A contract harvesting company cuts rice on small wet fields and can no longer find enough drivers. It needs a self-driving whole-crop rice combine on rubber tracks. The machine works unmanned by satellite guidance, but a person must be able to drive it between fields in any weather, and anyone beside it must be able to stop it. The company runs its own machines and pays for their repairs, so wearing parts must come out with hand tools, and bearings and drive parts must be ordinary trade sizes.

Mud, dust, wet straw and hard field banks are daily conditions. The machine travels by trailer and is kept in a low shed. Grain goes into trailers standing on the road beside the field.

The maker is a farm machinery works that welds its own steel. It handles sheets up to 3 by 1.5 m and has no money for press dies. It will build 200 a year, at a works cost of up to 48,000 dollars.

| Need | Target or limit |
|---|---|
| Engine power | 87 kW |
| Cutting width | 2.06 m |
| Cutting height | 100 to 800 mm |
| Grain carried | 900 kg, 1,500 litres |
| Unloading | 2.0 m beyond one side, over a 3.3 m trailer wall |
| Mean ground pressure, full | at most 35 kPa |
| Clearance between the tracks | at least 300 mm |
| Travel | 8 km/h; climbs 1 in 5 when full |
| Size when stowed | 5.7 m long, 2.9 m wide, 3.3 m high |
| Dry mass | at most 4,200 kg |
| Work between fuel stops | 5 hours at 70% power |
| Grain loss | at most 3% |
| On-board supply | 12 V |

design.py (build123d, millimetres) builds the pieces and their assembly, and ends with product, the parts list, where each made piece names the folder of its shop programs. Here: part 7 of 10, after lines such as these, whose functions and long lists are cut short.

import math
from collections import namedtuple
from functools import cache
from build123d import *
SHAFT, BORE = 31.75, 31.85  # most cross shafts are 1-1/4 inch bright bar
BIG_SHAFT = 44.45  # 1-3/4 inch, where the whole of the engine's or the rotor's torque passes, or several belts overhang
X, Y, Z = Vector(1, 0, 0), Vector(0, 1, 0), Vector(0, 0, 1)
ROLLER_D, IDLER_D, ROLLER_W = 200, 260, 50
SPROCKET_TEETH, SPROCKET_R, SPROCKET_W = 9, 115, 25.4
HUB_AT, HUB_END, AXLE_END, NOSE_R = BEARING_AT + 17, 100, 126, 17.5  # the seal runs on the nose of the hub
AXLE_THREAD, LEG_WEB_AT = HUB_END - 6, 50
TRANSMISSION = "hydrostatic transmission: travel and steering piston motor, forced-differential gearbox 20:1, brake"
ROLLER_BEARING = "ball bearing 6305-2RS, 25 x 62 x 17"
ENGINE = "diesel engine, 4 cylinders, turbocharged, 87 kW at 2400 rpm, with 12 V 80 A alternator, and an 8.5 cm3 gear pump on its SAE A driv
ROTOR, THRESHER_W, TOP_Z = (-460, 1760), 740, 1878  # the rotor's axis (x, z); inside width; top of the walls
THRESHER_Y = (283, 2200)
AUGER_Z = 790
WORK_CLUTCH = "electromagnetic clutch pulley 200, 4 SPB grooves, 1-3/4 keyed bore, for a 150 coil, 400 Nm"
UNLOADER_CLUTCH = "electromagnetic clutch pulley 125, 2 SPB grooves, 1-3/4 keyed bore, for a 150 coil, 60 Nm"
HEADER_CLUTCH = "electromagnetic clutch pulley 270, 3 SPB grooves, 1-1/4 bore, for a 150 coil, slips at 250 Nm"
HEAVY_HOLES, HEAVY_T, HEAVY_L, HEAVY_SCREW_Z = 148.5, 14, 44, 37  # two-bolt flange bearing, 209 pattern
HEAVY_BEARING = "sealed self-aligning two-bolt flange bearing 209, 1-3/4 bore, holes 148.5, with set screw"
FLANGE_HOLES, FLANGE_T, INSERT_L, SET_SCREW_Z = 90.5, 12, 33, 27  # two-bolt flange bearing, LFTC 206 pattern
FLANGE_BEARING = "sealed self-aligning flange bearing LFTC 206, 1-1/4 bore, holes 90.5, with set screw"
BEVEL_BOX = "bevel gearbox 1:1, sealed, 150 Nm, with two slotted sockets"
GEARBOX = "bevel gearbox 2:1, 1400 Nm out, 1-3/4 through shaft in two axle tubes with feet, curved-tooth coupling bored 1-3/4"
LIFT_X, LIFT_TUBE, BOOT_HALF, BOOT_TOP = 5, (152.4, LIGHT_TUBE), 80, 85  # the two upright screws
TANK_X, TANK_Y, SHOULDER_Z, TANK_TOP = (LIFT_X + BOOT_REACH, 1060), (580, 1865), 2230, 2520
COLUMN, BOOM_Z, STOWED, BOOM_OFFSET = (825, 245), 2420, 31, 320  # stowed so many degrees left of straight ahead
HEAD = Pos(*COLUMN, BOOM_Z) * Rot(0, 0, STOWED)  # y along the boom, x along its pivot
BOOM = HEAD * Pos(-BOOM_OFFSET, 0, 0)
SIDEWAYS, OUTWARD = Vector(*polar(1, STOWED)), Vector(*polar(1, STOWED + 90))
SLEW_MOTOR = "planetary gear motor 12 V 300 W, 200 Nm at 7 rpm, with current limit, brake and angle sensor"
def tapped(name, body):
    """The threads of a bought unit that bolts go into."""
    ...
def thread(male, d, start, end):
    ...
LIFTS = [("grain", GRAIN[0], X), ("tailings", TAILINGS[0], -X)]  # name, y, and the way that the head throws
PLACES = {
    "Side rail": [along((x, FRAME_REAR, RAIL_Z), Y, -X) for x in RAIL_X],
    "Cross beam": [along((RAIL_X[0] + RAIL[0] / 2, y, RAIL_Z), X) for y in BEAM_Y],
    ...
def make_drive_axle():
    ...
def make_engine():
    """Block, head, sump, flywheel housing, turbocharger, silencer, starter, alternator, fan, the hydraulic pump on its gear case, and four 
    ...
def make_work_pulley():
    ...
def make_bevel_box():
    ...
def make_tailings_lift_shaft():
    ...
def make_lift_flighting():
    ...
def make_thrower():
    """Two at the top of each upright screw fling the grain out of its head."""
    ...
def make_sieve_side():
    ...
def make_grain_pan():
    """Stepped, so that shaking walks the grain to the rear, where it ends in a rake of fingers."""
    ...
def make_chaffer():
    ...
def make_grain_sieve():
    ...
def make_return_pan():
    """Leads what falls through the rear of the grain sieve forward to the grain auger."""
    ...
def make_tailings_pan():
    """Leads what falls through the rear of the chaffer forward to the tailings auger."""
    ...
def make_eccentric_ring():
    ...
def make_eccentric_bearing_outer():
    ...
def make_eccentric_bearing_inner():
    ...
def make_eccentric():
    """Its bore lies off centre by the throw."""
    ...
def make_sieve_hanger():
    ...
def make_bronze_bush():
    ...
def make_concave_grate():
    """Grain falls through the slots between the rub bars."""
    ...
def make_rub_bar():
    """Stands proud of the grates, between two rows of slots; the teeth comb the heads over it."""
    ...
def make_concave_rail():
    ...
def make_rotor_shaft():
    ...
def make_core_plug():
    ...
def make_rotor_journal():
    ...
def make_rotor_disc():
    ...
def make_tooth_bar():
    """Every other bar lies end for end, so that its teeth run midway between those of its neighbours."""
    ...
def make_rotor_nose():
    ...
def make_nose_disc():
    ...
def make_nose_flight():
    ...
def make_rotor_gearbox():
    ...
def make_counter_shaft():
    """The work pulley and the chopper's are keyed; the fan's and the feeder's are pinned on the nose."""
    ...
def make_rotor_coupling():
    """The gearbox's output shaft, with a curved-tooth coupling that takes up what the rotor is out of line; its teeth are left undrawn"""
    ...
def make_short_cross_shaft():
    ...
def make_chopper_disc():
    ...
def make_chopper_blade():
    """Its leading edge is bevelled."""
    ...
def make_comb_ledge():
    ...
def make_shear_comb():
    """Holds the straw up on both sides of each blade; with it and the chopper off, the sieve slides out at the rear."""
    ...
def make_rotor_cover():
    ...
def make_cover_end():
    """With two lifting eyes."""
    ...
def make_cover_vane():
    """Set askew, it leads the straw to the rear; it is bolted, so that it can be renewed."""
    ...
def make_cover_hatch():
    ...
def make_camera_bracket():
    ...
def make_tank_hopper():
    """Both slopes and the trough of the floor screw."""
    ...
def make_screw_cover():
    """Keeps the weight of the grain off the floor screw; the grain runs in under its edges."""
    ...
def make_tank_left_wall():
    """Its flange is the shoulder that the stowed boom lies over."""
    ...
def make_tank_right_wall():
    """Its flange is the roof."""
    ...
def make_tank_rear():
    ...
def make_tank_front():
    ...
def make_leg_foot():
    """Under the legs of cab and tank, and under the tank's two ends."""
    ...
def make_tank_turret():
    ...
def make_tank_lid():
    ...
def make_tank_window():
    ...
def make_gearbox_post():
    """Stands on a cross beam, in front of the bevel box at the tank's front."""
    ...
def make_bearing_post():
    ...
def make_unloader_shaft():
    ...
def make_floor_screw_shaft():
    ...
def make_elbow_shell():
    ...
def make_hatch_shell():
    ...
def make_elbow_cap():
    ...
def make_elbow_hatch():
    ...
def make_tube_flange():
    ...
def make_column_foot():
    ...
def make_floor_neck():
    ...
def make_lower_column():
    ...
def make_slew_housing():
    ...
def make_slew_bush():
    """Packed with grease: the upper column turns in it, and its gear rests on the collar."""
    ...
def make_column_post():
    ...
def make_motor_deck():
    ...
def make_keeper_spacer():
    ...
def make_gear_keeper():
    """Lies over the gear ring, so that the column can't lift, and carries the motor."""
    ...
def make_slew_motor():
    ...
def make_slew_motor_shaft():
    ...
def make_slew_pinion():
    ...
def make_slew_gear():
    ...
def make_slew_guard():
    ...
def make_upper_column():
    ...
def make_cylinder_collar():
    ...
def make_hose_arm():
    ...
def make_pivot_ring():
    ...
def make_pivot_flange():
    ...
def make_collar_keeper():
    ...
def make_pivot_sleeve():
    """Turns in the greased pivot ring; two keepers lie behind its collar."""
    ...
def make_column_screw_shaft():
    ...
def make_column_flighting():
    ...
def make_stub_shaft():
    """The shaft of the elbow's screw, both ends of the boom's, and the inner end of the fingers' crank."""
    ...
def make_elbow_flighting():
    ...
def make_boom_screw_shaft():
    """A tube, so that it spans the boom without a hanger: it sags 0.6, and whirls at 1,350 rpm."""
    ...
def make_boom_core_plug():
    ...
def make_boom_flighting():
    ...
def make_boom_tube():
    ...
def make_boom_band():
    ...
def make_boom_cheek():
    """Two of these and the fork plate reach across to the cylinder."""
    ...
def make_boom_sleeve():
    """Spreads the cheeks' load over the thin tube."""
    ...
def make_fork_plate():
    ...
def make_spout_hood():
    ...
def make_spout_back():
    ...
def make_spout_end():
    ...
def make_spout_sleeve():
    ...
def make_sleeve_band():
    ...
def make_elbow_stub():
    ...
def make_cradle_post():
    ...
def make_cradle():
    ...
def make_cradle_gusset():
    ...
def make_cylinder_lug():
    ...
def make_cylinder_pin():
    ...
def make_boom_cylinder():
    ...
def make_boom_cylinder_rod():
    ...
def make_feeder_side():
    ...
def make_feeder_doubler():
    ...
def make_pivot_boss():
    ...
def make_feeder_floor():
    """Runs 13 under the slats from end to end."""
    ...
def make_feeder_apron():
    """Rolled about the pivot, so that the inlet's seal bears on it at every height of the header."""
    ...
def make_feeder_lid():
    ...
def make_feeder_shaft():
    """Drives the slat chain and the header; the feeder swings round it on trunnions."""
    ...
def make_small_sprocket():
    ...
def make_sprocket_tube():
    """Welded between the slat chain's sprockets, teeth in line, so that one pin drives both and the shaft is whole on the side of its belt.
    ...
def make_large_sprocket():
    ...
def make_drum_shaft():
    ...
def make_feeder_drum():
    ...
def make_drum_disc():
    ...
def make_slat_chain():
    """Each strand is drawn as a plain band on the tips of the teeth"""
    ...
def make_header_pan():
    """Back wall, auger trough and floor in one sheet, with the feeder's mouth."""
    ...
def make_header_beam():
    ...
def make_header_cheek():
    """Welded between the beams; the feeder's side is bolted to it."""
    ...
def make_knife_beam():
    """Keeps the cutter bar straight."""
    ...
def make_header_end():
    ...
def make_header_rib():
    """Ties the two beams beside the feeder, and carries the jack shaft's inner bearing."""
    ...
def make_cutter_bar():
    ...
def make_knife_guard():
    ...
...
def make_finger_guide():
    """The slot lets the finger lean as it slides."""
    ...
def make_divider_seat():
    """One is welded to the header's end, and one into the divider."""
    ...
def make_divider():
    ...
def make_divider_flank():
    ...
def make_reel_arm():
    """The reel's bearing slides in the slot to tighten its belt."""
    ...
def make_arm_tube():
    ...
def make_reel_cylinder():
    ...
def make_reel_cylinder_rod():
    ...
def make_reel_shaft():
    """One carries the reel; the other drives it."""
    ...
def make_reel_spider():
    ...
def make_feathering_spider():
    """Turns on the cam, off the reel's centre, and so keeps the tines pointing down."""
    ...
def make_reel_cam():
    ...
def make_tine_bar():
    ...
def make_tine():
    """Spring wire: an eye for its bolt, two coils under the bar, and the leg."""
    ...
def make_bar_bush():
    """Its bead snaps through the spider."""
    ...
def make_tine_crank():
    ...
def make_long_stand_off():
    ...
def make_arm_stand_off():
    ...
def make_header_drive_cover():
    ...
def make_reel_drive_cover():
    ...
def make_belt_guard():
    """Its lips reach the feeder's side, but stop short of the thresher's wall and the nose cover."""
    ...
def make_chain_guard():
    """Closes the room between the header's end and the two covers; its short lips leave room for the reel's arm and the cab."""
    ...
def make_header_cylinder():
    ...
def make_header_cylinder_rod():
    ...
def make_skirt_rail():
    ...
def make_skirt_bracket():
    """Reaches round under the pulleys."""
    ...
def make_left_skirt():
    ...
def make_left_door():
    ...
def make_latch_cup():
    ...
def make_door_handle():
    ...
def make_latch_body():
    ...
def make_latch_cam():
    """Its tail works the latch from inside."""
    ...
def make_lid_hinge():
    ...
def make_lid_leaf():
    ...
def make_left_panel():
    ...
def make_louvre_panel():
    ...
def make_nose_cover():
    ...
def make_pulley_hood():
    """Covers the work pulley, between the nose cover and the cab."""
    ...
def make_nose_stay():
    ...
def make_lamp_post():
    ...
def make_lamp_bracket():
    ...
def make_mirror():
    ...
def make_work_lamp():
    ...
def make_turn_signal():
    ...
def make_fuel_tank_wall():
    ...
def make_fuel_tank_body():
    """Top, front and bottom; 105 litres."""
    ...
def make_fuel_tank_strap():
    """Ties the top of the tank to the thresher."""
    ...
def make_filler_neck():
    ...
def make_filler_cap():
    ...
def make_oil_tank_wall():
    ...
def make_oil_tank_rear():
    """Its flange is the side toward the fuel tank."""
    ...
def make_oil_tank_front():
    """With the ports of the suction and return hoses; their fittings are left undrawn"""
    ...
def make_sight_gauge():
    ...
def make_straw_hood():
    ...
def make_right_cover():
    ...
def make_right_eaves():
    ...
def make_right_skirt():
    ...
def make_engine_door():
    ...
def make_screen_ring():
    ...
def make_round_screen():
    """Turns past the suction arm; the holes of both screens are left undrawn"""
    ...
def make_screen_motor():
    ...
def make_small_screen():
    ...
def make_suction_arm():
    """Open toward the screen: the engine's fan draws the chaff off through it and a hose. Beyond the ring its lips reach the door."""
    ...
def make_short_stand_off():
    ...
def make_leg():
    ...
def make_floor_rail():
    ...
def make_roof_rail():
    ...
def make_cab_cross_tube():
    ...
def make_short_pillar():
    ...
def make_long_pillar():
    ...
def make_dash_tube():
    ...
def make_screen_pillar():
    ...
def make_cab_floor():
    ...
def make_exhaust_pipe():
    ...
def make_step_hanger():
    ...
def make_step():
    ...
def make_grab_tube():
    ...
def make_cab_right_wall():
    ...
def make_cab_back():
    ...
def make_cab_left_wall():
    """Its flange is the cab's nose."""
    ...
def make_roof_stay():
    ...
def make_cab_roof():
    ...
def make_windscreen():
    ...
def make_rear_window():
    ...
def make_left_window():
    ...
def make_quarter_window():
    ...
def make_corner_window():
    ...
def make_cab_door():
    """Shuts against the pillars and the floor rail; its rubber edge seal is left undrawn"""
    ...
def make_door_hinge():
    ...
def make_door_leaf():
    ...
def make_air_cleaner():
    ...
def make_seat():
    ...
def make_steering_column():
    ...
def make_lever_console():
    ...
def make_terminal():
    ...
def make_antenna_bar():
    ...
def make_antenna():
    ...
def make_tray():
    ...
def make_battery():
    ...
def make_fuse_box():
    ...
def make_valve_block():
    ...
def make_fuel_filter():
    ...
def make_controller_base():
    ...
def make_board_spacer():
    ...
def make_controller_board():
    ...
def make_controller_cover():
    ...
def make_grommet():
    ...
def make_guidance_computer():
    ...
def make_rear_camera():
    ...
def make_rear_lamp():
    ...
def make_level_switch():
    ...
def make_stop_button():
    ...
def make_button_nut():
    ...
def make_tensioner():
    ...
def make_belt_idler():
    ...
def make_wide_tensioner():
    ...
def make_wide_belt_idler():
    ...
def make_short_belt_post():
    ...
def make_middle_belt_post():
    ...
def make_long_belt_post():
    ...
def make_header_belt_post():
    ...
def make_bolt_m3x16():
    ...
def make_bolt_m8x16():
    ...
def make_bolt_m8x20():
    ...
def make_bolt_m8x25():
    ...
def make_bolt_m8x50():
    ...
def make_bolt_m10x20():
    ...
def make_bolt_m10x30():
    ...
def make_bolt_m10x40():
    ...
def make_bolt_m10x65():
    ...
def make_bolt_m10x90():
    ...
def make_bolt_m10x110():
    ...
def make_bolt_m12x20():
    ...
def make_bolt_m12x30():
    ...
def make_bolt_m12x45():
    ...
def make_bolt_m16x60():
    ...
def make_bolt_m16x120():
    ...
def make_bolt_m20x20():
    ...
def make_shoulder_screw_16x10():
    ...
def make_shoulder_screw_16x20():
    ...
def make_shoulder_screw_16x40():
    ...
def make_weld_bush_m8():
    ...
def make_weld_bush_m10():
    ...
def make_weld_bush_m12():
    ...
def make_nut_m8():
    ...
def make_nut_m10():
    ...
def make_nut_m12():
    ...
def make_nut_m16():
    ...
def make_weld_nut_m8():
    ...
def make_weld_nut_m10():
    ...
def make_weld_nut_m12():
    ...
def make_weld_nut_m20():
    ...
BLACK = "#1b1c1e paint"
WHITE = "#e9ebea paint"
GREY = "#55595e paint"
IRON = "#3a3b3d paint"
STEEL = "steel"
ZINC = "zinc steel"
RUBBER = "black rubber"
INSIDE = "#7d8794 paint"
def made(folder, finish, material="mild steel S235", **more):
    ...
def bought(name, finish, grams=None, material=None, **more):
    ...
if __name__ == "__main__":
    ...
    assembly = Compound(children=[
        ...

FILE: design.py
        *[at * make_tailings_lift_shaft() for at in PLACES["Tailings lift shaft"]],  # Tailings lift shaft
        *[at * make_lift_flighting() for at in PLACES["Lift flighting"]],  # Lift flighting
        *[at * make_thrower() for at in PLACES["Thrower"]],  # Thrower
        *[at * make_sieve_side() for at in PLACES["Sieve side"]],  # Sieve side
        Location() * make_grain_pan(),  # Grain pan-1
        Location() * make_chaffer(),  # Chaffer-1
        Location() * make_grain_sieve(),  # Grain sieve-1
        Location() * make_return_pan(),  # Return pan-1
        Location() * make_tailings_pan(),  # Tailings pan-1
        *[at * make_eccentric_ring() for at in PLACES["Eccentric ring"]],  # Eccentric ring
        *[at * make_eccentric_bearing_outer() for at in PLACES["Eccentric bearing outer"]],  # Eccentric bearing outer
        *[at * make_eccentric_bearing_inner() for at in PLACES["Eccentric bearing inner"]],  # Eccentric bearing inner
        *[at * make_eccentric() for at in PLACES["Eccentric"]],  # Eccentric
        *[at * make_sieve_hanger() for at in PLACES["Sieve hanger"]],  # Sieve hanger
        *[at * make_bronze_bush() for at in PLACES["Bronze bush"]],  # Bronze bush
        *[at * make_concave_grate() for at in PLACES["Concave grate"]],  # Concave grate
        *[at * make_rub_bar() for at in PLACES["Rub bar"]],  # Rub bar
        *[at * make_concave_rail() for at in PLACES["Concave rail"]],  # Concave rail
        *[at * make_rotor_shaft() for at in PLACES["Rotor shaft"]],  # Rotor shaft
        *[at * make_core_plug() for at in PLACES["Core plug"]],  # Core plug
        *[at * make_rotor_journal() for at in PLACES["Rotor journal"]],  # Rotor journal
        *[at * make_rotor_disc() for at in PLACES["Rotor disc"]],  # Rotor disc
        *[at * make_tooth_bar() for at in PLACES["Tooth bar"]],  # Tooth bar

        *[at * make_rotor_nose() for at in PLACES["Rotor nose"]],  # Rotor nose
        *[at * make_nose_disc() for at in PLACES["Nose disc"]],  # Nose disc
        *[at * make_nose_flight() for at in PLACES["Nose flight"]],  # Nose flight
        Location() * make_rotor_gearbox(),  # Rotor gearbox-1
        *[at * make_counter_shaft() for at in PLACES["Counter shaft"]],  # Counter shaft
        *[at * make_rotor_coupling() for at in PLACES["Rotor coupling"]],  # Rotor coupling
        *[at * make_short_cross_shaft() for at in PLACES["Short cross shaft"]],  # Short cross shaft
        *[at * make_chopper_disc() for at in PLACES["Chopper disc"]],  # Chopper disc
        *[at * make_chopper_blade() for at in PLACES["Chopper blade"]],  # Chopper blade
        *[at * make_comb_ledge() for at in PLACES["Comb ledge"]],  # Comb ledge
        Location() * make_shear_comb(),  # Shear comb-1
        Location() * make_rotor_cover(),  # Rotor cover-1
        *[at * make_cover_end() for at in PLACES["Cover end"]],  # Cover end
        *[at * make_cover_vane() for at in PLACES["Cover vane"]],  # Cover vane
        *[at * make_cover_hatch() for at in PLACES["Cover hatch"]],  # Cover hatch
        Location() * make_camera_bracket(),  # Camera bracket-1
        Location() * make_tank_hopper(),  # Tank hopper-1
        Location() * make_screw_cover(),  # Screw cover-1
        Location() * make_tank_left_wall(),  # Tank left wall-1
        Location() * make_tank_right_wall(),  # Tank right wall-1
        Location() * make_tank_rear(),  # Tank rear-1
        Location() * make_tank_front(),  # Tank front-1
        *[at * make_leg_foot() for at in PLACES["Leg foot"]],  # Leg foot
        Location() * make_tank_turret(),  # Tank turret-1
        Location() * make_tank_lid(),  # Tank lid-1
        Location() * make_tank_window(),  # Tank window-1
        Location() * make_gearbox_post(),  # Gearbox post-1
        Location() * make_bearing_post(),  # Bearing post-1
        *[at * make_unloader_shaft() for at in PLACES["Unloader shaft"]],  # Unloader shaft
        *[at * make_floor_screw_shaft() for at in PLACES["Floor screw shaft"]],  # Floor screw shaft
        *[at * make_elbow_shell() for at in PLACES["Elbow shell"]],  # Elbow shell
        *[at * make_hatch_shell() for at in PLACES["Hatch shell"]],  # Hatch shell
        *[at * make_elbow_cap() for at in PLACES["Elbow cap"]],  # Elbow cap
        *[at * make_elbow_hatch() for at in PLACES["Elbow hatch"]],  # Elbow hatch
        *[at * make_tube_flange() for at in PLACES["Tube flange"]],  # Tube flange
        *[at * make_column_foot() for at in PLACES["Column foot"]],  # Column foot
        *[at * make_floor_neck() for at in PLACES["Floor neck"]],  # Floor neck
        *[at * make_lower_column() for at in PLACES["Lower column"]],  # Lower column
        *[at * make_slew_housing() for at in PLACES["Slew housing"]],  # Slew housing
        *[at * make_slew_bush() for at in PLACES["Slew bush"]],  # Slew bush
        *[at * make_column_post() for at in PLACES["Column post"]],  # Column post
        Location() * make_motor_deck(),  # Motor deck-1
        *[at * make_keeper_spacer() for at in PLACES["Keeper spacer"]],  # Keeper spacer
        Location() * make_gear_keeper(),  # Gear keeper-1
        *[at * make_slew_motor() for at in PLACES["Slew motor"]],  # Slew motor
        *[at * make_slew_motor_shaft() for at in PLACES["Slew motor shaft"]],  # Slew motor shaft
        *[at * make_slew_pinion() for at in PLACES["Slew pinion"]],  # Slew pinion
        *[at * make_slew_gear() for at in PLACES["Slew gear"]],  # Slew gear
        Location() * make_slew_guard(),  # Slew guard-1
        *[at * make_upper_column() for at in PLACES["Upper column"]],  # Upper column
        *[at * make_cylinder_collar() for at in PLACES["Cylinder collar"]],  # Cylinder collar
        *[at * make_hose_arm() for at in PLACES["Hose arm"]],  # Hose arm
        *[at * make_pivot_ring() for at in PLACES["Pivot ring"]],  # Pivot ring
        *[at * make_pivot_flange() for at in PLACES["Pivot flange"]],  # Pivot flange
        *[at * make_collar_keeper() for at in PLACES["Collar keeper"]],  # Collar keeper
        *[at * make_pivot_sleeve() for at in PLACES["Pivot sleeve"]],  # Pivot sleeve
        *[at * make_column_screw_shaft() for at in PLACES["Column screw shaft"]],  # Column screw shaft
        *[at * make_column_flighting() for at in PLACES["Column flighting"]],  # Column flighting
        *[at * make_stub_shaft() for at in PLACES["Stub shaft"]],  # Stub shaft
        *[at * make_elbow_flighting() for at in PLACES["Elbow flighting"]],  # Elbow flighting
        *[at * make_boom_screw_shaft() for at in PLACES["Boom screw shaft"]],  # Boom screw shaft
        *[at * make_boom_core_plug() for at in PLACES["Boom core plug"]],  # Boom core plug
        *[at * make_boom_flighting() for at in PLACES["Boom flighting"]],  # Boom flighting
        *[at * make_boom_tube() for at in PLACES["Boom tube"]],  # Boom tube
        *[at * make_boom_band() for at in PLACES["Boom band"]],  # Boom band
        *[at * make_boom_cheek() for at in PLACES["Boom cheek"]],  # Boom cheek
        *[at * make_boom_sleeve() for at in PLACES["Boom sleeve"]],  # Boom sleeve
        *[at * make_fork_plate() for at in PLACES["Fork plate"]],  # Fork plate
        *[at * make_spout_hood() for at in PLACES["Spout hood"]],  # Spout hood
        *[at * make_spout_back() for at in PLACES["Spout back"]],  # Spout back
        *[at * make_spout_end() for at in PLACES["Spout end"]],  # Spout end
        *[at * make_spout_sleeve() for at in PLACES["Spout sleeve"]],  # Spout sleeve
        *[at * make_sleeve_band() for at in PLACES["Sleeve band"]],  # Sleeve band
        *[at * make_elbow_stub() for at in PLACES["Elbow stub"]],  # Elbow stub
        *[at * make_cradle_post() for at in PLACES["Cradle post"]],  # Cradle post
        *[at * make_cradle() for at in PLACES["Cradle"]],  # Cradle
        *[at * make_cradle_gusset() for at in PLACES["Cradle gusset"]],  # Cradle gusset
        *[at * make_cylinder_lug() for at in PLACES["Cylinder lug"]],  # Cylinder lug
        *[at * make_cylinder_pin() for at in PLACES["Cylinder pin"]],  # Cylinder pin
        *[at * make_boom_cylinder() for at in PLACES["Boom cylinder"]],  # Boom cylinder
        *[at * make_boom_cylinder_rod() for at in PLACES["Boom cylinder rod"]],  # Boom cylinder rod
        *[at * make_feeder_side() for at in PLACES["Feeder side"]],  # Feeder side
        *[at * make_feeder_doubler() for at in PLACES["Feeder doubler"]],  # Feeder doubler
        *[at * make_pivot_boss() for at in PLACES["Pivot boss"]],  # Pivot boss
        Location() * make_feeder_floor(),  # Feeder floor-1
        Location() * make_feeder_apron(),  # Feeder apron-1
        *[at * make_feeder_lid() for at in PLACES["Feeder lid"]],  # Feeder lid
        *[at * make_feeder_shaft() for at in PLACES["Feeder shaft"]],  # Feeder shaft
        *[at * make_small_sprocket() for at in PLACES["Small sprocket"]],  # Small sprocket
        *[at * make_sprocket_tube() for at in PLACES["Sprocket tube"]],  # Sprocket tube
        *[at * make_large_sprocket() for at in PLACES["Large sprocket"]],  # Large sprocket
        *[at * make_drum_shaft() for at in PLACES["Drum shaft"]],  # Drum shaft
        *[at * make_feeder_drum() for at in PLACES["Feeder drum"]],  # Feeder drum
        *[at * make_drum_disc() for at in PLACES["Drum disc"]],  # Drum disc
        Location() * make_slat_chain(),  # Slat chain-1
        Location() * make_header_pan(),  # Header pan-1
        *[at * make_header_beam() for at in PLACES["Header beam"]],  # Header beam
        *[at * make_header_cheek() for at in PLACES["Header cheek"]],  # Header cheek
        *[at * make_knife_beam() for at in PLACES["Knife beam"]],  # Knife beam
        *[at * make_header_end() for at in PLACES["Header end"]],  # Header end
        Location() * make_header_rib(),  # Header rib-1
        Location() * make_cutter_bar(),  # Cutter bar-1
        *[at * make_knife_guard() for at in PLACES["Knife guard"]],  # Knife guard
        *[at * make_knife_clip() for at in PLACES["Knife clip"]],  # Knife clip
        Location() * make_knife_back(),  # Knife back-1
        *[at * make_knife_section() for at in PLACES["Knife section"]],  # Knife section
        *[at * make_knife_rivet() for at in PLACES["Knife rivet"]],  # Knife rivet
        Location() * make_rocker_bracket(),  # Rocker bracket-1
        *[at * make_knife_rocker() for at in PLACES["Knife rocker"]],  # Knife rocker
        *[at * make_knife_roller() for at in PLACES["Knife roller"]],  # Knife roller
        *[at * make_knife_crank() for at in PLACES["Knife crank"]],  # Knife crank
        *[at * make_pitman() for at in PLACES["Pitman"]],  # Pitman
        *[at * make_pitman_ball() for at in PLACES["Pitman ball"]],  # Pitman ball
        *[at * make_jack_shaft() for at in PLACES["Jack shaft"]],  # Jack shaft
        Location() * make_auger_chain(),  # Auger chain-1
        *[at * make_cross_auger_shaft() for at in PLACES["Cross auger shaft"]],  # Cross auger shaft
        *[at * make_cross_auger_drum() for at in PLACES["Cross auger drum"]],  # Cross auger drum
        *[at * make_cross_auger_disc() for at in PLACES["Cross auger disc"]],  # Cross auger disc
        *[at * make_drum_ring() for at in PLACES["Drum ring"]],  # Drum ring
        *[at * make_crank_axle() for at in PLACES["Crank axle"]],  # Crank axle
        *[at * make_finger_crank() for at in PLACES["Finger crank"]],  # Finger crank
        *[at * make_crank_web() for at in PLACES["Crank web"]],  # Crank web
        *[at * make_crank_holder() for at in PLACES["Crank holder"]],  # Crank holder
        *[at * make_finger_hub() for at in PLACES["Finger hub"]],  # Finger hub
        *[at * make_left_flight() for at in PLACES["Left flight"]],  # Left flight
        *[at * make_right_flight() for at in PLACES["Right flight"]],  # Right flight
        *[at * make_auger_finger() for at in PLACES["Auger finger"]],  # Auger finger
        *[at * make_finger_guide() for at in PLACES["Finger guide"]],  # Finger guide
        *[at * make_divider_seat() for at in PLACES["Divider seat"]],  # Divider seat
        *[at * make_divider() for at in PLACES["Divider"]],  # Divider
        *[at * make_divider_flank() for at in PLACES["Divider flank"]],  # Divider flank
        *[at * make_reel_arm() for at in PLACES["Reel arm"]],  # Reel arm
        *[at * make_arm_tube() for at in PLACES["Arm tube"]],  # Arm tube
        *[at * make_reel_cylinder() for at in PLACES["Reel cylinder"]],  # Reel cylinder
        *[at * make_reel_cylinder_rod() for at in PLACES["Reel cylinder rod"]],  # Reel cylinder rod
        *[at * make_reel_shaft() for at in PLACES["Reel shaft"]],  # Reel shaft
        *[at * make_reel_spider() for at in PLACES["Reel spider"]],  # Reel spider
        *[at * make_feathering_spider() for at in PLACES["Feathering spider"]],  # Feathering spider
        Location() * make_reel_cam(),  # Reel cam-1
        *[at * make_tine_bar() for at in PLACES["Tine bar"]],  # Tine bar
        *[at * make_tine() for at in PLACES["Tine"]],  # Tine
        *[at * make_bar_bush() for at in PLACES["Bar bush"]],  # Bar bush
        *[at * make_tine_crank() for at in PLACES["Tine crank"]],  # Tine crank
        *[at * make_long_stand_off() for at in PLACES["Long stand-off"]],  # Long stand-off
        *[at * make_arm_stand_off() for at in PLACES["Arm stand-off"]],  # Arm stand-off
        Location() * make_header_drive_cover(),  # Header drive cover-1
        Location() * make_reel_drive_cover(),  # Reel drive cover-1
        Location() * make_belt_guard(),  # Belt guard-1
        Location() * make_chain_guard(),  # Chain guard-1
        *[at * make_header_cylinder() for at in PLACES["Header cylinder"]],  # Header cylinder
        *[at * make_header_cylinder_rod() for at in PLACES["Header cylinder rod"]],  # Header cylinder rod
        *[at * make_skirt_rail() for at in PLACES["Skirt rail"]],  # Skirt rail
        *[at * make_skirt_bracket() for at in PLACES["Skirt bracket"]],  # Skirt bracket
        Location() * make_left_skirt(),  # Left skirt-1
        Location() * make_left_door(),  # Left door-1
        Location() * make_latch_cup(),  # Latch cup-1
        *[at * make_door_handle() for at in PLACES["Door handle"]],  # Door handle
        *[at * make_latch_body() for at in PLACES["Latch body"]],  # Latch body
        *[at * make_latch_cam() for at in PLACES["Latch cam"]],  # Latch cam
        *[at * make_lid_hinge() for at in PLACES["Lid hinge"]],  # Lid hinge
        *[at * make_lid_leaf() for at in PLACES["Lid leaf"]],  # Lid leaf
        Location() * make_left_panel(),  # Left panel-1
        Location() * make_louvre_panel(),  # Louvre panel-1
        Location() * make_nose_cover(),  # Nose cover-1
        Location() * make_pulley_hood(),  # Pulley hood-1
        *[at * make_nose_stay() for at in PLACES["Nose stay"]],  # Nose stay
        *[at * make_lamp_post() for at in PLACES["Lamp post"]],  # Lamp post
        Location() * make_lamp_bracket(),  # Lamp bracket-1
        *[at * make_mirror() for at in PLACES["Mirror"]],  # Mirror
        *[at * make_work_lamp() for at in PLACES["Work lamp"]],  # Work lamp
        *[at * make_turn_signal() for at in PLACES["Turn signal"]],  # Turn signal
        Location() * make_fuel_tank_wall(),  # Fuel tank wall-1
        Location() * make_fuel_tank_body(),  # Fuel tank body-1
        Location() * make_fuel_tank_strap(),  # Fuel tank strap-1
        *[at * make_filler_neck() for at in PLACES["Filler neck"]],  # Filler neck
        *[at * make_filler_cap() for at in PLACES["Filler cap"]],  # Filler cap
        Location() * make_oil_tank_wall(),  # Oil tank wall-1
        Location() * make_oil_tank_rear(),  # Oil tank rear-1
        Location() * make_oil_tank_front(),  # Oil tank front-1
        Location() * make_sight_gauge(),  # Sight gauge-1
        Location() * make_straw_hood(),  # Straw hood-1
        Location() * make_right_cover(),  # Right cover-1
        Location() * make_right_eaves(),  # Right eaves-1
        Location() * make_right_skirt(),  # Right skirt-1
        Location() * make_engine_door(),  # Engine door-1
        Location() * make_screen_ring(),  # Screen ring-1
        *[at * make_round_screen() for at in PLACES["Round screen"]],  # Round screen
        *[at * make_screen_motor() for at in PLACES["Screen motor"]],  # Screen motor
        Location() * make_small_screen(),  # Small screen-1
        *[at * make_suction_arm() for at in PLACES["Suction arm"]],  # Suction arm
        *[at * make_short_stand_off() for at in PLACES["Short stand-off"]],  # Short stand-off
        *[at * make_leg() for at in PLACES["Leg"]],  # Leg
        *[at * make_floor_rail() for at in PLACES["Floor rail"]],  # Floor rail
        *[at * make_roof_rail() for at in PLACES["Roof rail"]],  # Roof rail
        *[at * make_cab_cross_tube() for at in PLACES["Cab cross tube"]],  # Cab cross tube
        *[at * make_short_pillar() for at in PLACES["Short pillar"]],  # Short pillar
        *[at * make_long_pillar() for at in PLACES["Long pillar"]],  # Long pillar
        *[at * make_dash_tube() for at in PLACES["Dash tube"]],  # Dash tube
        *[at * make_screen_pillar() for at in PLACES["Screen pillar"]],  # Screen pillar
        Location() * make_cab_floor(),  # Cab floor-1
        *[at * make_exhaust_pipe() for at in PLACES["Exhaust pipe"]],  # Exhaust pipe
        *[at * make_step_hanger() for at in PLACES["Step hanger"]],  # Step hanger
        *[at * make_step() for at in PLACES["Step"]],  # Step
        *[at * make_grab_tube() for at in PLACES["Grab tube"]],  # Grab tube
        Location() * make_cab_right_wall(),  # Cab right wall-1
        Location() * make_cab_back(),  # Cab back-1
        Location() * make_cab_left_wall(),  # Cab left wall-1
        *[at * make_roof_stay() for at in PLACES["Roof stay"]],  # Roof stay
        Location() * make_cab_roof(),  # Cab roof-1
        *[at * make_windscreen() for at in PLACES["Windscreen"]],  # Windscreen
        Location() * make_rear_window(),  # Rear window-1
        Location() * make_left_window(),  # Left window-1
        Location() * make_quarter_window(),  # Quarter window-1
        Location() * make_corner_window(),  # Corner window-1
        Location() * make_cab_door(),  # Cab door-1
        *[at * make_door_hinge() for at in PLACES["Door hinge"]],  # Door hinge
        *[at * make_door_leaf() for at in PLACES["Door leaf"]],  # Door leaf
        *[at * make_air_cleaner() for at in PLACES["Air cleaner"]],  # Air cleaner
        *[at * make_seat() for at in PLACES["Seat"]],  # Seat
        *[at * make_steering_column() for at in PLACES["Steering column"]],  # Steering column
        *[at * make_lever_console() for at in PLACES["Lever console"]],  # Lever console
        *[at * make_terminal() for at in PLACES["Terminal"]],  # Terminal
        *[at * make_antenna_bar() for at in PLACES["Antenna bar"]],  # Antenna bar
        *[at * make_antenna() for at in PLACES["Antenna"]],  # Antenna
        Location() * make_tray(),  # Tray-1
        *[at * make_battery() for at in PLACES["Battery"]],  # Battery
        *[at * make_fuse_box() for at in PLACES["Fuse box"]],  # Fuse box
        *[at * make_valve_block() for at in PLACES["Valve block"]],  # Valve block
        *[at * make_fuel_filter() for at in PLACES["Fuel filter"]],  # Fuel filter
        *[at * make_controller_base() for at in PLACES["Controller base"]],  # Controller base
        *[at * make_board_spacer() for at in PLACES["Board spacer"]],  # Board spacer
        *[at * make_controller_board() for at in PLACES["Controller board"]],  # Controller board
        *[at * make_controller_cover() for at in PLACES["Controller cover"]],  # Controller cover
        *[at * make_grommet() for at in PLACES["Grommet"]],  # Grommet
        *[at * make_guidance_computer() for at in PLACES["Guidance computer"]],  # Guidance computer
        *[at * make_rear_camera() for at in PLACES["Rear camera"]],  # Rear camera
        *[at * make_rear_lamp() for at in PLACES["Rear lamp"]],  # Rear lamp
        *[at * make_level_switch() for at in PLACES["Level switch"]],  # Level switch
        *[at * make_stop_button() for at in PLACES["Stop button"]],  # Stop button
        *[at * make_button_nut() for at in PLACES["Button nut"]],  # Button nut
        *[at * make_tensioner() for at in PLACES["Tensioner"]],  # Tensioner
        *[at * make_belt_idler() for at in PLACES["Belt idler"]],  # Belt idler
        *[at * make_wide_tensioner() for at in PLACES["Wide tensioner"]],  # Wide tensioner
        *[at * make_wide_belt_idler() for at in PLACES["Wide belt idler"]],  # Wide belt idler
        *[at * make_short_belt_post() for at in PLACES["Short belt post"]],  # Short belt post
        *[at * make_middle_belt_post() for at in PLACES["Middle belt post"]],  # Middle belt post
        *[at * make_long_belt_post() for at in PLACES["Long belt post"]],  # Long belt post
        *[at * make_header_belt_post() for at in PLACES["Header belt post"]],  # Header belt post
        *[at * make_bolt_m3x16() for at in PLACES["Bolt M3x16"]],  # Bolt M3x16
        *[at * make_bolt_m8x16() for at in PLACES["Bolt M8x16"]],  # Bolt M8x16
        *[at * make_bolt_m8x20() for at in PLACES["Bolt M8x20"]],  # Bolt M8x20
        *[at * make_bolt_m8x25() for at in PLACES["Bolt M8x25"]],  # Bolt M8x25
        *[at * make_bolt_m8x50() for at in PLACES["Bolt M8x50"]],  # Bolt M8x50
        *[at * make_bolt_m10x20() for at in PLACES["Bolt M10x20"]],  # Bolt M10x20
        *[at * make_bolt_m10x30() for at in PLACES["Bolt M10x30"]],  # Bolt M10x30
        *[at * make_bolt_m10x40() for at in PLACES["Bolt M10x40"]],  # Bolt M10x40
        *[at * make_bolt_m10x65() for at in PLACES["Bolt M10x65"]],  # Bolt M10x65
        *[at * make_bolt_m10x90() for at in PLACES["Bolt M10x90"]],  # Bolt M10x90
        *[at * make_bolt_m10x110() for at in PLACES["Bolt M10x110"]],  # Bolt M10x110
        *[at * make_bolt_m12x20() for at in PLACES["Bolt M12x20"]],  # Bolt M12x20
        *[at * make_bolt_m12x30() for at in PLACES["Bolt M12x30"]],  # Bolt M12x30
        *[at * make_bolt_m12x45() for at in PLACES["Bolt M12x45"]],  # Bolt M12x45
        *[at * make_bolt_m16x60() for at in PLACES["Bolt M16x60"]],  # Bolt M16x60
        *[at * make_bolt_m16x120() for at in PLACES["Bolt M16x120"]],  # Bolt M16x120
        *[at * make_bolt_m20x20() for at in PLACES["Bolt M20x20"]],  # Bolt M20x20
        *[at * make_shoulder_screw_16x10() for at in PLACES["Shoulder screw 16x10"]],  # Shoulder screw 16x10
        *[at * make_shoulder_screw_16x20() for at in PLACES["Shoulder screw 16x20"]],  # Shoulder screw 16x20
        *[at * make_shoulder_screw_16x40() for at in PLACES["Shoulder screw 16x40"]],  # Shoulder screw 16x40
        *[at * make_weld_bush_m8() for at in PLACES["Weld bush M8"]],  # Weld bush M8
        *[at * make_weld_bush_m10() for at in PLACES["Weld bush M10"]],  # Weld bush M10
        *[at * make_weld_bush_m12() for at in PLACES["Weld bush M12"]],  # Weld bush M12
        *[at * make_nut_m8() for at in PLACES["Nut M8"]],  # Nut M8
        *[at * make_nut_m10() for at in PLACES["Nut M10"]],  # Nut M10
        *[at * make_nut_m12() for at in PLACES["Nut M12"]],  # Nut M12
        *[at * make_nut_m16() for at in PLACES["Nut M16"]],  # Nut M16
        *[at * make_weld_nut_m8() for at in PLACES["Weld nut M8"]],  # Weld nut M8
        *[at * make_weld_nut_m10() for at in PLACES["Weld nut M10"]],  # Weld nut M10
        *[at * make_weld_nut_m12() for at in PLACES["Weld nut M12"]],  # Weld nut M12
        *[at * make_weld_nut_m20() for at in PLACES["Weld nut M20"]],  # Weld nut M20
    ])

    TRACK_SIDES = ("left", "right")
    WHEELS = [f"{side} {wheel}" for side in TRACK_SIDES for wheel in (*(f"roller {k}" for k in range(1, 7)), "carrier", "idler")]
    SCREWS = [("rotor", "frame", (ROTOR[0], THRESHER_Y[0], ROTOR[1]), Y), *((f"{name} lift", "frame", (LIFT_X, y, AUGER_Z), -Z) for name, y, _ in LIFTS),
              ("floor screw", "frame", (COLUMN[0], TANK_Y[1], AUGER_Z), Y), ("column screw", "frame", (*COLUMN, AUGER_Z), -Z),
              ("elbow screw", "column", HEAD.position, SIDEWAYS), ("boom screw", "boom", BOOM.position, -OUTWARD)]
    HEADER_RANGE, REEL_RANGE = [-15, 14], [-14, 23]  # the knife from 55 to 980 above the ground; the tines come down to 45 above the knife and 20 before the auger
    BEVEL_DRIVERS = [0, 0, 0, 0, 1, 0]  # which socket of each box is driven


    def working(turns, run, header, reel, boom=0, slew=0):
        return {"engine": 360 * turns, "screen": 6 * turns, "roll": run, "header lift": header, "reel lift": reel, "boom lift": boom, "slew": slew,
                **{f"{side} sprocket": math.degrees(run / SPROCKET_R) for side in TRACK_SIDES},
                **{f"{side} {wheel}": math.degrees(2 * run / ROLLER_D) for side in TRACK_SIDES for wheel in ("carrier", *(f"roller {k}" for k in range(2, 6)))}}


    product = {
        "name": "Autonomous rice combine harvester",
        "yearly": 200,
        "pieces": {
            "Side rail": made("side_rail", BLACK, "structural steel S355"),
            "Cross beam": made("cross_beam", BLACK, "structural steel S355"),
            "Outrigger": made("outrigger", BLACK, "structural steel S355"),
            "Bumper": made("bumper", BLACK, "structural steel S355"),
            "Rear deck": made("rear_deck", BLACK),
            "Bolster": made("bolster", BLACK, "structural steel S355"),
            "Keel": made("keel", BLACK, "structural steel S355"),
            "Frame pad": made("frame_pad", BLACK),
            "Track frame cheek": made("track_frame_cheek", BLACK),
            "Track frame top": made("track_frame_top", BLACK),
            "Leg web": made("leg_web", BLACK),
            "Roller boss": made("roller_boss", BLACK),
            "Tension lug": made("tension_lug", BLACK),
            "Idler fork": made("idler_fork", BLACK),
            "Fork web": made("fork_web", BLACK),
            "Fork spacer": made("fork_spacer", BLACK),
            "Transmission mount": made("transmission_mount", BLACK, "structural steel S355"),
            "Bearing outer": bought(ROLLER_BEARING, STEEL, 160, "bearing steel 100Cr6"),
            "Bearing inner": bought(ROLLER_BEARING, STEEL, 75, "bearing steel 100Cr6"),
            "Mud seal": bought("triple-lip mud seal 35 x 62 x 8, steel case", RUBBER, 36, "rubber CR"),
            "Roller axle": made("roller_axle", STEEL, "alloy steel 42CrMo4", threads=[thread(True, d, (0, 0, a), (0, 0, b)) for d, a, b in [(20, AXLE_THREAD, AXLE_END), (20, -AXLE_THREAD, -AXLE_END)]]),
            "Track roller": made("track_roller", IRON, "cast iron"),
            "Idler wheel": made("idler_wheel", IRON, "cast iron"),
            "Axle nut": bought("ISO7040 M20", ZINC),
            "Drive sprocket": made("drive_sprocket", BLACK, "steel C45"),
            "Track": bought("rubber track 500 x 90 x 56, with forged cores", RUBBER, 135000, "rubber NR"),
            "Transmission": bought(TRANSMISSION, GREY, 150000, "cast iron"),
            "Drive axle": bought(TRANSMISSION, STEEL, 5000, "steel C45", threads=tapped("Drive axle", make_drive_axle())),
            "Transmission input": bought(TRANSMISSION, STEEL, 2150, "steel C45"),
            "Engine": bought(ENGINE, GREY, 303000, "cast iron", threads=tapped("Engine", make_engine())),
            "Flywheel": bought(ENGINE, STEEL, 33000, "steel C45"),
            "Radiator": bought("cooling pack: radiator, charge-air cooler and oil cooler, 570 x 880, with fan shroud and air box", BLACK, 42000, "aluminium 3003-H14"),
            "Engine stand": made("engine_stand", BLACK),
            "Coil anchor": made("coil_anchor", BLACK),
            "Unloader clutch": bought(UNLOADER_CLUTCH, "blackened steel", 3200, "steel C45"),
            "Work clutch": bought(WORK_CLUTCH, "blackened steel", 11000, "steel C45"),
            "Clutch coil": bought("field coil 150 for an electromagnetic clutch, 12 V 5 A, with its sealed bearing", ZINC, 2000, "steel C45"),
            "Header clutch": bought(HEADER_CLUTCH, "blackened steel", 10000, "steel C45"),
            "Small pulley": made("small_pulley", IRON, "cast iron"),
            "Triple pulley": made("triple_pulley", IRON, "cast iron"),
            "Medium pulley": made("medium_pulley", IRON, "cast iron"),
            "Chopper drive pulley": made("chopper_drive_pulley", IRON, "cast iron"),
            "Large pulley": made("large_pulley", IRON, "cast iron"),
            "Engine pulley": made("engine_pulley", IRON, "cast iron"),
            "Wide pulley": made("wide_pulley", IRON, "cast iron"),
            "Work pulley": bought("V-pulley SPB 348, 4 grooves, bored 1-3/4 with keyway and set screw", IRON, 17000, "cast iron", threads=tapped("Work pulley", make_work_pulley())),
            "Unloader pulley": bought("V-pulley SPB 280, 2 grooves, bored 1-1/4 and drilled for a 10 pin", IRON, 8000, "cast iron"),
            "Weld-on hub": made("weld_on_hub", BLACK),
            "Spring pin": bought("spring pin ISO 8752 10x60", "blackened steel", 23, "spring steel"),
            "Key": bought("parallel key DIN 6885 B 14x9x70", STEEL, 69, "steel C45"),
            "Flange bearing": bought(FLANGE_BEARING, GREY, 420, "cast iron"),
            "Bearing insert": bought(FLANGE_BEARING, STEEL, 210, "bearing steel 100Cr6", threads=[thread(False, 6, (0, 23, SET_SCREW_Z), (0, SHAFT / 2 - 0.5, SET_SCREW_Z))]),
            "Heavy bearing": bought(HEAVY_BEARING, GREY, 1400, "cast iron"),
            "Heavy insert": bought(HEAVY_BEARING, STEEL, 600, "bearing steel 100Cr6", threads=[thread(False, 6, (0, 31, HEAVY_SCREW_Z), (0, BIG_SHAFT / 2 - 0.5, HEAVY_SCREW_Z))]),
            "Set screw": bought("ISO4026 M6x8", "blackened steel"),
            "Bevel box": bought(BEVEL_BOX, GREY, 3800, "cast iron", threads=tapped("Bevel box", make_bevel_box())),
            "Bevel socket": bought(BEVEL_BOX, STEEL, 330, "steel C45"),
            "Travel belt": bought("banded cogged V-belt, 4 x XPB, for the travel drive", RUBBER, 1900, "rubber CR"),
            "Work belt": bought("banded cogged V-belt, 4 x XPB, for the work drive", RUBBER, 2600, "rubber CR"),
            "Unloader belt": bought("banded cogged V-belt, 2 x XPB, for the unloader drive", RUBBER, 760, "rubber CR"),
            "Chopper belt": bought("banded cogged V-belt, 3 x XPB, for the chopper drive", RUBBER, 3600, "rubber CR"),
            "Fan belt": bought("cogged V-belt XPB, for the fan drive", RUBBER, 400, "rubber CR"),
            "Feeder belt": bought("banded cogged V-belt, 3 x XPB, for the feeder drive", RUBBER, 1150, "rubber CR"),
            "Grain belt": bought("cogged V-belt XPB, for the grain drive", RUBBER, 320, "rubber CR"),
            "Tailings belt": bought("cogged V-belt XPB, for the tailings drive", RUBBER, 270, "rubber CR"),
            "Sieve belt": bought("cogged V-belt XPB, for the sieve drive", RUBBER, 290, "rubber CR"),
            "Header belt": bought("banded cogged V-belt, 3 x XPB, for the header drive", RUBBER, 2200, "rubber CR"),
            "First reel belt": bought("cogged V-belt XPB, for the first reel drive", RUBBER, 340, "rubber CR"),
            "Second reel belt": bought("cogged V-belt XPB, for the second reel drive", RUBBER, 470, "rubber CR"),
            "Left wall": made("left_wall", INSIDE),
            "Wall doubler": made("wall_doubler", INSIDE),
            "Trunnion": made("trunnion", STEEL, "steel C45"),
            "Sieve baffle": made("sieve_baffle", INSIDE),
            "Right wall": made("right_wall", INSIDE),
            "Rear plate": made("rear_plate", INSIDE),
            "Front plate": made("front_plate", INSIDE),
            "Gearbox shelf": made("gearbox_shelf", INSIDE),
            "Inlet ramp": made("inlet_ramp", INSIDE),
            "Inlet seal": bought("steel-backed rubber lip seal, 6 x 65, cut to 596", RUBBER, 480, "rubber NR"),
            "Funnel plate": made("funnel_plate", INSIDE),
            "Inlet liner": made("inlet_liner", INSIDE),
            "Auger trough": made("auger_trough", INSIDE),
            "Auger hood": made("auger_hood", INSIDE),
            "Fan scroll": made("fan_scroll", INSIDE),
            "Tapped pad": made("tapped_pad", BLACK),
            "Fan strap": made("fan_strap", INSIDE),
            "Fan shutter": made("fan_shutter", BLACK),
            "Fan spider": made("fan_spider", INSIDE),
            "Fan blade": made("fan_blade", INSIDE),
            "Long cross shaft": made("long_cross_shaft", INSIDE),
            "Auger flighting": bought("helicoid flighting 130 x 32, pitch 120, 3 thick, 730 long", INSIDE, 1900, "mild steel S235"),
            "Boot side": made("boot_side", INSIDE),
            "Boot floor": made("boot_floor", INSIDE),
            "Boot ring": made("boot_ring", INSIDE),
            "Boot lid": made("boot_lid", INSIDE),
            "Grain lift tube": made("grain_lift_tube", WHITE),
            "Tailings lift tube": made("tailings_lift_tube", WHITE),
            "Grain lift shaft": made("grain_lift_shaft", INSIDE),
            "Tailings lift shaft": made("tailings_lift_shaft", INSIDE),
            "Lift flighting": bought("helicoid flighting 130 x 32, pitch 120, 3 thick, 485 long", INSIDE, 1200, "mild steel S235"),
            "Thrower": made("thrower", INSIDE),
            "Sieve side": made("sieve_side", INSIDE),
            "Grain pan": made("grain_pan", INSIDE),
            "Chaffer": made("chaffer", INSIDE),
            "Grain sieve": made("grain_sieve", INSIDE),
            "Return pan": made("return_pan", INSIDE),
            "Tailings pan": made("tailings_pan", INSIDE),
            "Eccentric ring": made("eccentric_ring", INSIDE),
            "Eccentric bearing outer": bought("ball bearing 6014-2RS, 70 x 110 x 20", STEEL, 420, "bearing steel 100Cr6"),
            "Eccentric bearing inner": bought("ball bearing 6014-2RS, 70 x 110 x 20", STEEL, 200, "bearing steel 100Cr6"),
            "Eccentric": made("eccentric", STEEL, "steel C45"),
            "Sieve hanger": made("sieve_hanger", INSIDE),
            "Bronze bush": bought("oil-impregnated bronze bush 16 x 22 x 9.5", "bronze", 12, "sintered bronze"),
            "Concave grate": made("concave_grate", INSIDE),
            "Rub bar": made("rub_bar", BLACK, "structural steel S355"),
            "Concave rail": made("concave_rail", INSIDE),
            "Rotor shaft": made("rotor_shaft", BLACK, "structural steel S355"),
            "Core plug": made("core_plug", BLACK),
            "Rotor journal": made("rotor_journal", STEEL, "alloy steel 42CrMo4"),
            "Rotor disc": made("rotor_disc", BLACK),
            "Tooth bar": made("tooth_bar", BLACK, "structural steel S355"),
            "Rotor nose": made("rotor_nose", BLACK),
            "Nose disc": made("nose_disc", BLACK),
            "Nose flight": bought("sectional screw flight 600 x 305, pitch 460, 5 thick, half a turn", BLACK, 4200, "structural steel S355"),
            "Rotor gearbox": bought(GEARBOX, GREY, 45000, "cast iron"),
            "Counter shaft": bought(GEARBOX, STEEL, 14000, "alloy steel 42CrMo4"),
            "Rotor coupling": bought(GEARBOX, STEEL, 5500, "alloy steel 42CrMo4", threads=tapped("Rotor coupling", make_rotor_coupling())),
            "Short cross shaft": made("short_cross_shaft", BLACK),
            "Chopper disc": made("chopper_disc", BLACK),
            "Chopper blade": made("chopper_blade", STEEL, "wear steel 450 HB"),
            "Comb ledge": made("comb_ledge", INSIDE),
            "Shear comb": made("shear_comb", STEEL, "wear steel 450 HB"),
            "Rotor cover": made("rotor_cover", WHITE),
            "Cover end": made("cover_end", WHITE),
            "Cover vane": made("cover_vane", INSIDE),
            "Cover hatch": made("cover_hatch", WHITE),
            "Camera bracket": made("camera_bracket", WHITE),
            "Tank hopper": made("tank_hopper", WHITE),
            "Screw cover": made("screw_cover", INSIDE),
            "Tank left wall": made("tank_left_wall", WHITE),
            "Tank right wall": made("tank_right_wall", WHITE),
            "Tank rear": made("tank_rear", WHITE),
            "Tank front": made("tank_front", WHITE),
            "Leg foot": made("leg_foot", BLACK),
            "Tank turret": made("tank_turret", WHITE),

            "Tank lid": made("tank_lid", WHITE),
            "Tank window": bought("toughened glass 5 mm, 155 x 225", "clear", 425, "glass"),
            "Gearbox post": made("gearbox_post", BLACK),
            "Bearing post": made("bearing_post", BLACK),
            "Unloader shaft": made("unloader_shaft", STEEL, "steel C45"),
            "Floor screw shaft": made("floor_screw_shaft", INSIDE),
            "Elbow shell": made("elbow_shell", BLACK),
            "Hatch shell": made("hatch_shell", BLACK),
            "Elbow cap": made("elbow_cap", BLACK),
            "Elbow hatch": made("elbow_hatch", WHITE),
            "Tube flange": made("tube_flange", BLACK),
            "Column foot": made("column_foot", BLACK),
            "Floor neck": made("floor_neck", BLACK),
            "Lower column": made("lower_column", BLACK),
            "Slew housing": made("slew_housing", BLACK),
            "Slew bush": made("slew_bush", STEEL, "cast iron"),
            "Column post": made("column_post", BLACK),
            "Motor deck": made("motor_deck", BLACK),
            "Keeper spacer": made("keeper_spacer", ZINC),
            "Gear keeper": made("gear_keeper", BLACK),
            "Slew motor": bought(SLEW_MOTOR, BLACK, 7000, "aluminium A380"),
            "Slew motor shaft": bought(SLEW_MOTOR, STEEL, 750, "steel C45"),
            "Slew pinion": made("slew_pinion", BLACK, "structural steel S355"),
            "Slew gear": made("slew_gear", BLACK, "structural steel S355"),
            "Slew guard": made("slew_guard", BLACK),
            "Upper column": made("upper_column", BLACK),
            "Cylinder collar": made("cylinder_collar", BLACK),
            "Hose arm": made("hose_arm", BLACK),
            "Pivot ring": made("pivot_ring", BLACK),
            "Pivot flange": made("pivot_flange", WHITE),
            "Collar keeper": made("collar_keeper", WHITE),
            "Pivot sleeve": made("pivot_sleeve", BLACK),
            "Column screw shaft": made("column_screw_shaft", INSIDE),
            "Column flighting": bought("helicoid flighting 185 x 32, pitch 160, 2.3 thick, 1440 long", INSIDE, 4500, "mild steel S235"),
            "Stub shaft": made("stub_shaft", INSIDE),
            "Elbow flighting": bought("helicoid flighting 120 x 32, pitch 160, 3 thick, 160 long", INSIDE, 300, "mild steel S235"),
            "Boom screw shaft": made("boom_screw_shaft", INSIDE),
            "Boom core plug": made("boom_core_plug", INSIDE),
            "Boom flighting": bought("helicoid flighting 185 x 114, pitch 160, 2.3 thick, 3200 long", INSIDE, 6200, "mild steel S235"),
            "Boom tube": made("boom_tube", WHITE),
            "Boom band": made("boom_band", WHITE),
            "Boom cheek": made("boom_cheek", BLACK),
            "Boom sleeve": made("boom_sleeve", WHITE),
            "Fork plate": made("fork_plate", BLACK),
            "Spout hood": made("spout_hood", WHITE),
            "Spout back": made("spout_back", WHITE),
            "Spout end": made("spout_end", WHITE),
            "Spout sleeve": bought("soft discharge sleeve 215 x 190 x 280", "#d9d6c3 plastic", 560, "TPU"),
            "Sleeve band": bought("retaining band, 24 wide, for a 220 x 194 duct", BLACK, 190, "stainless steel 304"),
            "Elbow stub": made("elbow_stub", GREY),
            "Cradle post": made("cradle_post", WHITE),
            "Cradle": made("cradle", WHITE),
            "Cradle gusset": made("cradle_gusset", WHITE),
            "Cylinder lug": made("cylinder_lug", BLACK),
            "Cylinder pin": made("cylinder_pin", ZINC, "steel C45"),
            "Boom cylinder": bought("hydraulic cylinder 32/20, stroke 230, 14 MPa, with check valve", BLACK, 2300, "structural steel S355"),
            "Boom cylinder rod": bought("hydraulic cylinder 32/20, stroke 230, 14 MPa, with check valve", "chrome", 1100, "steel C45"),
            "Feeder side": made("feeder_side", BLACK),
            "Feeder doubler": made("feeder_doubler", BLACK),
            "Pivot boss": made("pivot_boss", BLACK),
            "Feeder floor": made("feeder_floor", BLACK),
            "Feeder apron": made("feeder_apron", BLACK),
            "Feeder lid": made("feeder_lid", BLACK),
            "Feeder shaft": made("feeder_shaft", STEEL, "alloy steel 42CrMo4"),
            "Small sprocket": bought("plate sprocket No. 50, 15 teeth, hardened, bored 32", "blackened steel", 170, "steel C45"),
            "Sprocket tube": made("sprocket_tube", BLACK),
            "Large sprocket": bought("plate sprocket No. 50, 32 teeth, hardened, bored 32", "blackened steel", 950, "steel C45"),
            "Drum shaft": made("drum_shaft", STEEL, "steel C45"),
            "Feeder drum": made("feeder_drum", BLACK),
            "Drum disc": made("drum_disc", BLACK),
            "Slat chain": bought("conveyor chain: two strands of No. 50 with 12 slats, 520 wide", "blackened steel", 14000, "steel C45"),
            "Header pan": made("header_pan", BLACK),
            "Header beam": made("header_beam", BLACK),
            "Header cheek": made("header_cheek", BLACK),
            "Knife beam": made("knife_beam", BLACK),
            "Header end": made("header_end", BLACK),
            "Header rib": made("header_rib", BLACK),
            "Cutter bar": made("cutter_bar", BLACK),
            "Knife guard": bought("forged double knife guard, 76.2 pitch", "blackened steel", 750, "steel C45"),
            "Knife clip": bought("forged knife hold-down clip, holes 76.2", "blackened steel", 170, "steel C45"),
            "Knife back": made("knife_back", STEEL, "steel C45"),
            "Knife section": bought("knife section 76.2, hardened, top-serrated", STEEL, 80, "steel C45"),
            "Knife rivet": bought("RIVET 5x9", STEEL),
            "Rocker bracket": made("rocker_bracket", BLACK),
            "Knife roller": bought("hardened steel bush 16 x 22 x 9.5, 60 HRC, greased", STEEL, 13, "bearing steel 100Cr6"),
            "Knife rocker": made("knife_rocker", BLACK),
            "Knife crank": made("knife_crank", BLACK),
            "Pitman": bought("tie rod with two M12 ball rod ends", ZINC, 1000, "steel C45"),
            "Pitman ball": bought("tie rod with two M12 ball rod ends", STEEL, 32, "bearing steel 100Cr6"),
            "Jack shaft": made("jack_shaft", STEEL, "steel C45"),
            "Auger chain": bought("roller chain No. 50, 74 links", "blackened steel", 1200, "steel C45"),
            "Cross auger shaft": made("cross_auger_shaft", STEEL, "steel C45"),
            "Cross auger drum": made("cross_auger_drum", BLACK),
            "Cross auger disc": made("cross_auger_disc", BLACK),
            "Drum ring": made("drum_ring", BLACK),
